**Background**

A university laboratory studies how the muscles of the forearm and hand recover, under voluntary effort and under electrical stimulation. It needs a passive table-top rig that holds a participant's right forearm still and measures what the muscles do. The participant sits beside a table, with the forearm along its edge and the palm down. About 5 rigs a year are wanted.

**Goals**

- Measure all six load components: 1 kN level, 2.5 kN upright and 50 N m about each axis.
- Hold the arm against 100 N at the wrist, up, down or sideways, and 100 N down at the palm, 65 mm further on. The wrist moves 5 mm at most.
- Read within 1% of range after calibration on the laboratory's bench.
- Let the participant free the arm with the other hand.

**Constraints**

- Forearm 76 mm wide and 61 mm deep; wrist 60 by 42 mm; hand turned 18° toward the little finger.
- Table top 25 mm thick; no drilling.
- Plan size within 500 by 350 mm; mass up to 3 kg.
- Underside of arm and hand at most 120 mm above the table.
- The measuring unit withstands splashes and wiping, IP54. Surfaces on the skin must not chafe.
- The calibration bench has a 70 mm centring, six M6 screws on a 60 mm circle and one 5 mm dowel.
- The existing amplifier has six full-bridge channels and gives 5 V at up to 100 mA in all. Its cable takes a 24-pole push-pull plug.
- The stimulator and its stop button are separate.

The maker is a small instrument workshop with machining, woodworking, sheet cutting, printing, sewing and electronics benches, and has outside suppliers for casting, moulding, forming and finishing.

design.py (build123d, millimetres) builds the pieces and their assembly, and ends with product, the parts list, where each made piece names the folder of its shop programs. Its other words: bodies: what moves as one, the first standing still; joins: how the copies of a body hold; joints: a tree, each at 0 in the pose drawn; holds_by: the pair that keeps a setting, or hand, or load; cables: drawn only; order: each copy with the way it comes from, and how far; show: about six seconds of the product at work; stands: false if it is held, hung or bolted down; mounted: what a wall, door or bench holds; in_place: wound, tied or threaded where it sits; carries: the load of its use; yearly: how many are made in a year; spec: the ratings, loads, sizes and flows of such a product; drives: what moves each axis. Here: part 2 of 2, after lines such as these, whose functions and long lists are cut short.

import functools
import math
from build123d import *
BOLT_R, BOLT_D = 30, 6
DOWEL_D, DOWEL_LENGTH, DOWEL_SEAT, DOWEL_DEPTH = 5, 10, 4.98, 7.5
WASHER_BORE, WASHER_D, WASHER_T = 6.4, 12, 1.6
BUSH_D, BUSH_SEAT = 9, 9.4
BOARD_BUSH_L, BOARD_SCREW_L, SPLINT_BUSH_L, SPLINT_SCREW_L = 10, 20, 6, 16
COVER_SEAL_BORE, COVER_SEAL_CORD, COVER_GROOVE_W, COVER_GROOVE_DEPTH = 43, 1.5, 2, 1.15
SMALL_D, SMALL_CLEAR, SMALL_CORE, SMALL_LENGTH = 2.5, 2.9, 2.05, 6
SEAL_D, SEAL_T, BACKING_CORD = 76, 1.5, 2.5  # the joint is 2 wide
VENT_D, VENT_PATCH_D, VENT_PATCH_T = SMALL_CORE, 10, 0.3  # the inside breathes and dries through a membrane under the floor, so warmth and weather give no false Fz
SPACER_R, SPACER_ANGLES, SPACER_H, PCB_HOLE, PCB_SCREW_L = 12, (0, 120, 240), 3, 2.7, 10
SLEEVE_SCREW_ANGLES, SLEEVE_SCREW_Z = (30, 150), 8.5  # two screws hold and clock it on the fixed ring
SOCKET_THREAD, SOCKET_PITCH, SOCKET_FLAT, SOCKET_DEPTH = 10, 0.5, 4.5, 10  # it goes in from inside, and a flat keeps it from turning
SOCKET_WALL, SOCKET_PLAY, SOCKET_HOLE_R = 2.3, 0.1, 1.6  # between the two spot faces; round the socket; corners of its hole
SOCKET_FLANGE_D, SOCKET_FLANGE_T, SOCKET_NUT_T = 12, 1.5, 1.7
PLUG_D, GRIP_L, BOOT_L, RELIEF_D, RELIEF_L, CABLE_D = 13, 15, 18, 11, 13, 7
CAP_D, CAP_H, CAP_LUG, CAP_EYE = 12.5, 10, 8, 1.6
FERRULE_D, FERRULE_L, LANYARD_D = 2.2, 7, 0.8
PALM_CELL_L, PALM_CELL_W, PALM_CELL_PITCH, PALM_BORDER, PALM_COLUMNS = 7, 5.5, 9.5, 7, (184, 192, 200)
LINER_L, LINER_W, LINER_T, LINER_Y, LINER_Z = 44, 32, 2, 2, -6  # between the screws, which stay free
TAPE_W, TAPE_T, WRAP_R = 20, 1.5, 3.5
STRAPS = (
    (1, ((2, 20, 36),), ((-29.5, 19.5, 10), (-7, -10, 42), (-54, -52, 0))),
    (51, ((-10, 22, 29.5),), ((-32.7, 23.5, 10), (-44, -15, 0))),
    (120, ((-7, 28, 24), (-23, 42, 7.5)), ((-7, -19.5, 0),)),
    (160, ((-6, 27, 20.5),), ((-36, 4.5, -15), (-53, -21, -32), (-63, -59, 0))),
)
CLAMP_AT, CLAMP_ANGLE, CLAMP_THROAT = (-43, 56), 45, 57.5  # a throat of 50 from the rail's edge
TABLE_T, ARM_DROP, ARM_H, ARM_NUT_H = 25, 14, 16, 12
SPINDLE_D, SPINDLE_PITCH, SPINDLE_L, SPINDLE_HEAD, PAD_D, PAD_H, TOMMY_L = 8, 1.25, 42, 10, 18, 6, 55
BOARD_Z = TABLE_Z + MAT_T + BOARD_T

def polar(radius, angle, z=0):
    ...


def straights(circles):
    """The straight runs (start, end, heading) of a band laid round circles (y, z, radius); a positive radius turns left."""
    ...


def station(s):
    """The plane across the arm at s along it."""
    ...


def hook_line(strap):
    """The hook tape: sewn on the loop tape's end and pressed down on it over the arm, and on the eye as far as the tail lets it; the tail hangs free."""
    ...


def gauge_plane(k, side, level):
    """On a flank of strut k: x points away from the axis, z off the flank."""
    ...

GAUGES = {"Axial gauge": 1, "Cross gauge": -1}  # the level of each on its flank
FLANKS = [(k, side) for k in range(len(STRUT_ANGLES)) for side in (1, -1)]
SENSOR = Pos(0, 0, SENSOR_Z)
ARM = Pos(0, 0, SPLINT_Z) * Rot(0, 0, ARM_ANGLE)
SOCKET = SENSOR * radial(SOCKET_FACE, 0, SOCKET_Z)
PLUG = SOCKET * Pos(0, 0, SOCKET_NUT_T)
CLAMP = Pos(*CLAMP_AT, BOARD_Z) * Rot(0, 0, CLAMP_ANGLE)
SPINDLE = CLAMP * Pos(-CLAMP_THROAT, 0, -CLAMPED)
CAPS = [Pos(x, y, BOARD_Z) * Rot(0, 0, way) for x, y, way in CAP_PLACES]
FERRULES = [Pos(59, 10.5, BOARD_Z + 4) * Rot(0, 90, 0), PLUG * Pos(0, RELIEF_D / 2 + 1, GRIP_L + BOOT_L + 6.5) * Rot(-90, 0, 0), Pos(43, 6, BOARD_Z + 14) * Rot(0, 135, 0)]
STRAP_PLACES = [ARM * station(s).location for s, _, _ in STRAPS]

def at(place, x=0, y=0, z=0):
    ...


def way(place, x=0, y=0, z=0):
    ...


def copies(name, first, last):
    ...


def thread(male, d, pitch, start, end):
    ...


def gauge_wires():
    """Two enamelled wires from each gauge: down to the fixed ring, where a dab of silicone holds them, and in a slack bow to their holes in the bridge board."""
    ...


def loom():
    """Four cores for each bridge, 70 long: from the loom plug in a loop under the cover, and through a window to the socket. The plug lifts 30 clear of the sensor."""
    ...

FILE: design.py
def strap_joint(n):
    """The hook tape peels off and bends at its seam."""
    start, _, heading = straights(hook_line(STRAPS[n - 1]))[0]
    return {"name": f"strap {n}", "type": "hinge", "on": "frame", "moves": f"flap {n}", "at": at(STRAP_PLACES[n - 1], *(start + polar(TAPE_T / 2, heading - 90))),
            "axis": way(STRAP_PLACES[n - 1], z=-1), "range": [0, 110], "flexes": f"Hook tape {n}-1", "holds_by": [f"Hook tape {n}-1", f"Loop tape {n}-1"]}


NUMBERS = range(1, len(STRAPS) + 1)
CLAMP_NAME = "F-clamp 50 x 50, rail 15 x 5, zinc-plated, with tommy bar, 1.2 kN"
SOCKET_NAME = "push-pull panel socket, 24 poles, IP68, rear-mounted, M10 x 0.5 with a flat"
PLUG_NAME = "push-pull cable plug, 24 poles, IP68, overmoulded"

product = {
    "name": "Isometric forearm rig with six-axis force and torque sensor",
    "yearly": 5,
    "pieces": {
        "Base board": {"folder": "base_board", "material": "plywood", "finish": "plywood"},
        "Grip mat": {"folder": "grip_mat", "material": "rubber NR", "finish": "grey rubber"},  # a self-adhesive cellular sheet that gives a quarter at 0.35 MPa
        "Foot disc": {"folder": "foot_disc", "material": "PA12", "finish": "white plastic"},
        "Spring body": {"folder": "spring_body", "material": "aluminium 7075-T6", "finish": "aluminium"},
        "Sleeve": {"folder": "sleeve", "material": "aluminium 6061-T6", "finish": "#2b2a2d anodised"},
        "Upper cover": {"folder": "upper_cover", "material": "aluminium 5052-H32", "finish": "aluminium"},
        "Bridge board": {"folder": "bridge_board", "material": "FR4", "finish": "green plastic"},
        "Splint": {"folder": "splint", "material": "PA12", "finish": "white plastic"},
        "Liner": {"folder": "liner", "material": "foam", "finish": "white foam"},  # closed-cell polyethylene with a peelable adhesive back
        # Polyamide hook tape, and loop tape that has its pile on both faces, from which the eyes are cut too; drawn without hooks and pile
        **{f"{kind} tape {n}": {"folder": f"{kind.lower()}_tape_{n}", "material": "fabric", "finish": "black fabric"} for kind in ("Loop", "Hook", "Eye") for n in NUMBERS},
        "Label": {"bought": "self-adhesive film label 76 x 25", "material": "PET", "finish": "#cde626 plastic", "grams": 0.4},
        "Cover seal": {"bought": f"ORING {COVER_SEAL_BORE}x{COVER_SEAL_CORD}", "material": "silicone"},
        "Backing cord": {"bought": f"closed-cell foam backing cord {BACKING_CORD}, cut to length", "material": "foam", "finish": "grey foam", "grams": 0.05},
        "Gap seal": {"bought": "self-levelling silicone adhesive sealant, neutral cure, 25 Shore A, 1 ml", "material": "silicone", "finish": "#d4d6da rubber", "grams": 0.9},
        "Vent patch": {"bought": f"self-adhesive ePTFE vent membrane, IP67, {VENT_PATCH_D} across", "material": "ePTFE on acrylic adhesive", "finish": "white plastic", "grams": 0.02},
        "Axial gauge": {"bought": "encapsulated foil strain gauge 350 ohm, grid along, 5 x 3", "material": "polyimide", "finish": "#c8862a plastic", "grams": 0.01},
        "Cross gauge": {"bought": "encapsulated foil strain gauge 350 ohm, grid across, 5 x 3", "material": "polyimide", "finish": "#c8862a plastic", "grams": 0.01},
        "Cover screw": {"bought": f"ISO7380 M{SMALL_D}x{SMALL_LENGTH}"},
        "Circuit screw": {"bought": f"ISO7380 M{SMALL_D}x{PCB_SCREW_L}"},
        "Spacer": {"bought": "round spacer M2.5 x 3, bore 2.7, outside 5, nylon", "material": "PA6", "finish": "white plastic", "grams": 0.05},
        "Header": {"bought": "pin header 2 x 12, 1.27 pitch, keyed", "material": "PA6", "finish": "white plastic", "grams": 0.5},
        "Loom plug": {"bought": "crimp housing 2 x 12, 1.27 pitch, keyed, with contacts", "material": "PA6", "finish": "white plastic", "grams": 0.5},
        "Socket": {"bought": SOCKET_NAME, "material": "brass", "finish": "dark grey paint", "grams": 4.5,
                   "threads": [thread(True, SOCKET_THREAD, SOCKET_PITCH, [0, 0, SOCKET_NUT_T], [0, 0, -SOCKET_WALL])]},
        "Socket nut": {"bought": "ring nut M10 x 0.5, 12 across with flats, 1.7 thick", "material": "brass", "finish": "dark grey paint", "grams": 0.5,
                       "threads": [thread(False, SOCKET_THREAD, SOCKET_PITCH, [0, 0, 0], [0, 0, SOCKET_NUT_T])]},
        "Plug": {"bought": PLUG_NAME, "material": "brass", "finish": "#3a3a3c paint", "grams": 9},
        "Plug collar": {"bought": PLUG_NAME, "material": "brass", "finish": "nickel", "grams": 1},
        "Plug boot": {"bought": PLUG_NAME, "material": "TPU", "finish": "#55585f plastic", "grams": 4},
        "Dust cap": {"bought": "dust cap for push-pull connector, with lanyard", "material": "TPE", "finish": "black plastic", "grams": 1},
        "Ferrule": {"bought": "crimp ferrule for 0.8 lanyard", "material": "aluminium", "finish": "dark grey paint", "grams": 0.1},
        "Dowel": {"bought": f"ISO2338 {DOWEL_D}x{DOWEL_LENGTH}"},
        "Large washer": {"bought": "large or penny washer ISO7093 M6, 18 x 1.6, zinc steel", "material": "mild steel", "finish": "zinc steel", "grams": 2.79},
        "Washer": {"bought": f"ISO7089 M{BOLT_D}"},
        "Board bush": {"bought": f"compression limiter M6, bore {WASHER_BORE}, outside {BUSH_D}, {BOARD_BUSH_L} long, zinc steel", "material": "mild steel", "finish": "zinc steel", "grams": 2.5},
        "Splint bush": {"bought": f"compression limiter M6, bore {WASHER_BORE}, outside {BUSH_D}, {SPLINT_BUSH_L} long, zinc steel", "material": "mild steel", "finish": "zinc steel", "grams": 1.5},
        "Sensor screw": {"bought": f"ISO7380 M{BOLT_D}x{BOARD_SCREW_L}"},
        "Splint screw": {"bought": f"ISO7380 M{BOLT_D}x{SPLINT_SCREW_L}"},
        "Clamp frame": {"bought": CLAMP_NAME, "material": "steel", "finish": "zinc steel", "grams": 125},
        "Clamp arm": {"bought": CLAMP_NAME, "material": "steel", "finish": "zinc steel", "grams": 65,
                      "threads": [thread(False, SPINDLE_D, SPINDLE_PITCH, [-CLAMP_THROAT, 0, 0], [-CLAMP_THROAT, 0, -ARM_NUT_H])]},
        "Clamp spindle": {"bought": CLAMP_NAME, "material": "steel", "finish": "zinc steel", "grams": 40,
                          "threads": [thread(True, SPINDLE_D, SPINDLE_PITCH, [0, 0, -PAD_H], [0, 0, -PAD_H - SPINDLE_L])]},
    },
    "bodies": {
        "frame": ["Base board-1"],
        **{f"flap {n}": [f"Hook tape {n}-1"] for n in NUMBERS},
        "clamp arm": ["Clamp arm-1"],
        "spindle": ["Clamp spindle-1"],
    },
    "joins": [
        *([gauge, "Spring body-1", "glue"] for name in GAUGES for gauge in copies(name, 1, len(FLANKS))),  # once wired, each is coated against damp; the coat is left out
        *([bush, "Base board-1", "glue"] for bush in copies("Board bush", 1, 6)),  # epoxy, which cures with the screws tight, so that the bushes stand flat on the sensor
        *([bush, "Splint-1", "glue"] for bush in copies("Splint bush", 1, 6)),
        *([dowel, "Spring body-1", "press"] for dowel in copies("Dowel", 1, 2)),
        *(["Gap seal-1", side, "glue"] for side in ("Sleeve-1", "Spring body-1")),  # it bonds to both as it cures
        *([part, "Sleeve-1", "glue"] for part in ("Spring body-1", "Socket-1")),  # seat and flange are bedded in sealant, as are the screws of sleeve and bridge board
        ["Vent patch-1", "Spring body-1", "glue"],
        ["Header-1", "Bridge board-1", "solder"],
        ["Loom plug-1", "Header-1", "press"],  # plugged on, and held by its contacts
        ["Plug-1", "Socket-1", "snap"],  # pulling its sleeve frees the latch
        ["Label-1", "Sleeve-1", "glue"],
        ["Liner-1", "Splint-1", "glue"],
        ["Grip mat-1", "Base board-1", "glue"],
        *([f"Eye tape {n}-1", f"Loop tape {n}-1", "sew"] for n in NUMBERS),  # both legs: the eye is sewn shut round the rim
        *([f"Hook tape {n}-1", f"Loop tape {n}-1", "sew"] for n in NUMBERS),
        *([cap, "Base board-1", "rests"] for cap in copies("Dust cap", 1, 2)),  # each also hangs on its lanyard
    ],
    # The six measuring axes (1 kN level, 2.5 kN upright, 50 N m) flex by 0.05 mm and 0.1 degrees at most; the spring body is taken as rigid
    "joints": [
        *(strap_joint(n) for n in NUMBERS),
        {"name": "clamp slide", "type": "slide", "on": "frame", "moves": "clamp arm", "at": at(CLAMP), "axis": [0, 0, 1], "range": [-13, TABLE_T], "holds_by": ["Clamp arm-1", "Clamp frame-1"]},
        {"name": "clamp screw", "type": "screw", "on": "clamp arm", "moves": "spindle", "at": at(SPINDLE), "axis": [0, 0, 1], "pitch": SPINDLE_PITCH,
         "range": [360 * travel / SPINDLE_PITCH for travel in (PAD_H - ARM_DROP, PAD_H + SPINDLE_L - ARM_DROP - ARM_NUT_H)]},
    ],
    "drives": [],  # the rig is passive: the user's muscles do the work
    # Each gauge: two wires to the bridge board. Each bridge: excitation and signal, four cores through loom, socket, plug and cable to one amplifier channel.
    # The cable's shield reaches the sleeve through plug and socket. The rig has no motor, brake or stop button.
    "cables": [
        *gauge_wires(),
        *loom(),
        {"d": CABLE_D, "finish": "#2c2c2e rubber", "through": [  # 24 cores and a shield; it runs on to the amplifier
            ["frame", at(PLUG, z=GRIP_L + BOOT_L + RELIEF_L), [1, 0, 0]], ["frame", [165, -22, BOARD_Z + 23], [1, -0.55, -0.06]],
            ["frame", [275, -100, BOARD_Z + 15], [1, -0.8, -0.08]], ["frame", [375, -170, BOARD_Z + 13], [1, -0.7, 0]]]},
        {"d": LANYARD_D, "finish": "black plastic", "through": [
            ["frame", at(SOCKET, 0, -SOCKET_FLANGE_D / 2, 1), [0.1, 0.5, -1]], ["frame", at(FERRULES[2]), way(FERRULES[2], z=1)], ["frame", at(FERRULES[2], z=FERRULE_L), way(FERRULES[2], z=1)],
            ["frame", at(FERRULES[0]), [1, 0, 0]], ["frame", at(CAPS[0], CAP_LUG, 0, CAP_H / 2 - 1), [1, 0, 0]]]},
        {"d": LANYARD_D, "finish": "dark grey plastic", "through": [
            ["frame", at(FERRULES[1], z=-1), [0, 0, 1]], ["frame", at(FERRULES[1], z=FERRULE_L), [0, 0, 1]], ["frame", [62, 10, BOARD_Z + 58], [-1, 0.9, 0]], ["frame", [48, 32, BOARD_Z + 35], [0, 0.2, -1]],
            ["frame", at(CAPS[1], CAP_LUG, 0, CAP_H / 2 - 1), way(CAPS[1], -1, 0, -0.5)]]},
    ],
    "order": [
        {"group": "circuit", "steps": [
            {"put": ["Bridge board-1"]},
            {"put": ["Header-1"], "from": [0, 0, 1], "travel": 15}]},
        {"group": "sensor", "steps": [
            {"put": ["Spring body-1"]},
            {"put": ["Dowel-1"], "from": [0, 0, -1], "travel": 15},  # for each dowel, a split anvil round the struts backs its ring, so that they carry none of the pressing force
            {"put": ["Dowel-2"], "from": [0, 0, 1], "travel": 15},
            *({"put": [f"{name}-{n}" for name in GAUGES], "path": [way(place, z=1), way(place, 20)]} for n, place in enumerate((gauge_plane(*flank, 0).location for flank in FLANKS), 1)),
            {"put": copies("Spacer", 1, 3), "from": [0, 0, 1], "travel": 45},
            {"put": ["@circuit"], "from": [0, 0, 1], "travel": 45},
            {"put": copies("Circuit screw", 1, 3), "from": [0, 0, 1], "travel": 50},  # then the gauge wires are soldered, through the open windows, and the bridges are zeroed and coated
            {"put": ["Sleeve-1"], "from": [0, 0, 1], "travel": 55},
            *({"put": [f"Cover screw-{n}"], "from": way(SENSOR, *polar(1, a)), "travel": 15} for n, a in enumerate(SLEEVE_SCREW_ANGLES, 7)),
            {"put": ["Socket-1"], "path": [[-23, 0, 0], [0, 0, 40]]},  # wired to its loom and potted on the bench; down the bore, and out through a window without turning
            {"put": ["Socket nut-1"], "from": [1, 0, 0], "travel": 15},
            {"put": ["Loom plug-1"], "from": [0, 0, 1], "travel": 35},  # once mated, plug and header are coated too, through the bore
            {"put": ["Backing cord-1"], "in_place": "wound"},
            {"put": ["Gap seal-1"], "in_place": "poured"},
            {"put": ["Vent patch-1"], "from": [0, 0, -1], "travel": 15},
            {"put": ["Label-1"], "from": [0, -1, 0], "travel": 30},
            {"put": ["Cover seal-1"], "from": [0, 0, 1], "travel": 15},
            {"put": ["Upper cover-1"], "from": [0, 0, 1], "travel": 15},
            {"put": copies("Cover screw", 1, 6), "from": [0, 0, 1], "travel": 15}]},  # then it is calibrated, with dead weights on a cross beam that is screwed to the measuring face
        {"group": "cuff", "steps": [
            {"put": ["Splint-1"]},
            {"put": copies("Splint bush", 1, 6), "from": [0, 0, -1], "travel": 15}]},
        {"put": ["Base board-1"]},
        {"put": ["Grip mat-1"], "from": [0, 0, -1], "travel": 15},
        {"put": copies("Board bush", 1, 6), "from": [0, 0, 1], "travel": 15},
        {"put": ["Foot disc-1"], "from": [0, 0, 1], "travel": 20},
        {"put": ["@sensor"], "from": [0, 0, 1], "travel": 30},
        {"put": copies("Large washer", 1, 6), "from": [0, 0, -1], "travel": 15},
        {"put": copies("Sensor screw", 1, 6), "from": [0, 0, -1], "travel": 35},
        {"put": ["@cuff"], "from": [0, 0, 1], "travel": 30},
        {"put": copies("Washer", 1, 6), "path": [[0, 0, 30], way(ARM, y=-80)]},
        {"put": copies("Splint screw", 1, 6), "path": [[0, 0, 42], way(ARM, y=-80)]},
        {"put": ["Liner-1"], "path": [[0, 0, 20], way(ARM, y=-80)]},
        *({"put": [copy], "in_place": "threaded"} for n in NUMBERS for copy in (f"Eye tape {n}-1", f"Loop tape {n}-1", f"Hook tape {n}-1")),
        {"put": ["Plug-1", "Plug collar-1", "Plug boot-1"], "from": [1, 0, 0], "travel": 25},
        {"put": [*copies("Dust cap", 1, 2), *copies("Ferrule", 1, 3)], "from": [0, 1, 0], "travel": 20},
        {"put": ["Clamp frame-1", "Clamp arm-1", "Clamp spindle-1"], "from": [0, 1, 0], "travel": 60},
    ],
    "show": [
        {"move": {"clamp screw": -720, **{f"strap {n}": 100 for n in NUMBERS}}, "seconds": 1.6},
        {"move": {"clamp screw": 0}, "seconds": 1.2},
        *({"move": {f"strap {n}": 0}, "seconds": 0.8} for n in NUMBERS),
    ],
    "carries": [{"on": ["Splint-1"], "newtons": 100}],
    "stands": False,
    # The one clamp's 1.2 kN squeezes the mat by 0.2 mm and leaves the board flat within 0.3 mm, at 7.5 MPa. The board stays put to 190 N sideways at the wrist and 150 N at the palm.
    # Upward it gives 2.4 mm at the palm under 100 N; beyond that it rises against the clamp's spring. This serves stimulation and moderate efforts, not the sensor's whole range.
    "mounted": ["Base board-1", "Clamp frame-1"],  # neither is screwed down: the table top lies between the board's mat and the clamp's pad
    "spec": {"grams": 2400, "volts": 5, "ip": 54, "loads": [
        {"on": "Splint-1", "newtons": 100, "way": [0, 0, -1], "at": at(STRAP_PLACES[2], 10)},  # the wrist, down, up and sideways
        {"on": "Splint-1", "newtons": 100, "way": [0, 0, 1], "at": at(STRAP_PLACES[2], 5, 55)},
        {"on": "Splint-1", "newtons": 100, "way": way(STRAP_PLACES[2], 1), "at": at(STRAP_PLACES[2], 35, 25)},
        {"on": "Splint-1", "newtons": 100, "way": [0, 0, -1], "at": at(ARM * station(PALM_COLUMNS[0]).location, 6, 5)},  # the palm
        {"on": "Splint-1", "newtons": 2500, "way": [0, 0, -1], "at": at(ARM, z=LINER_Z)}]},  # the sensor's full range
}
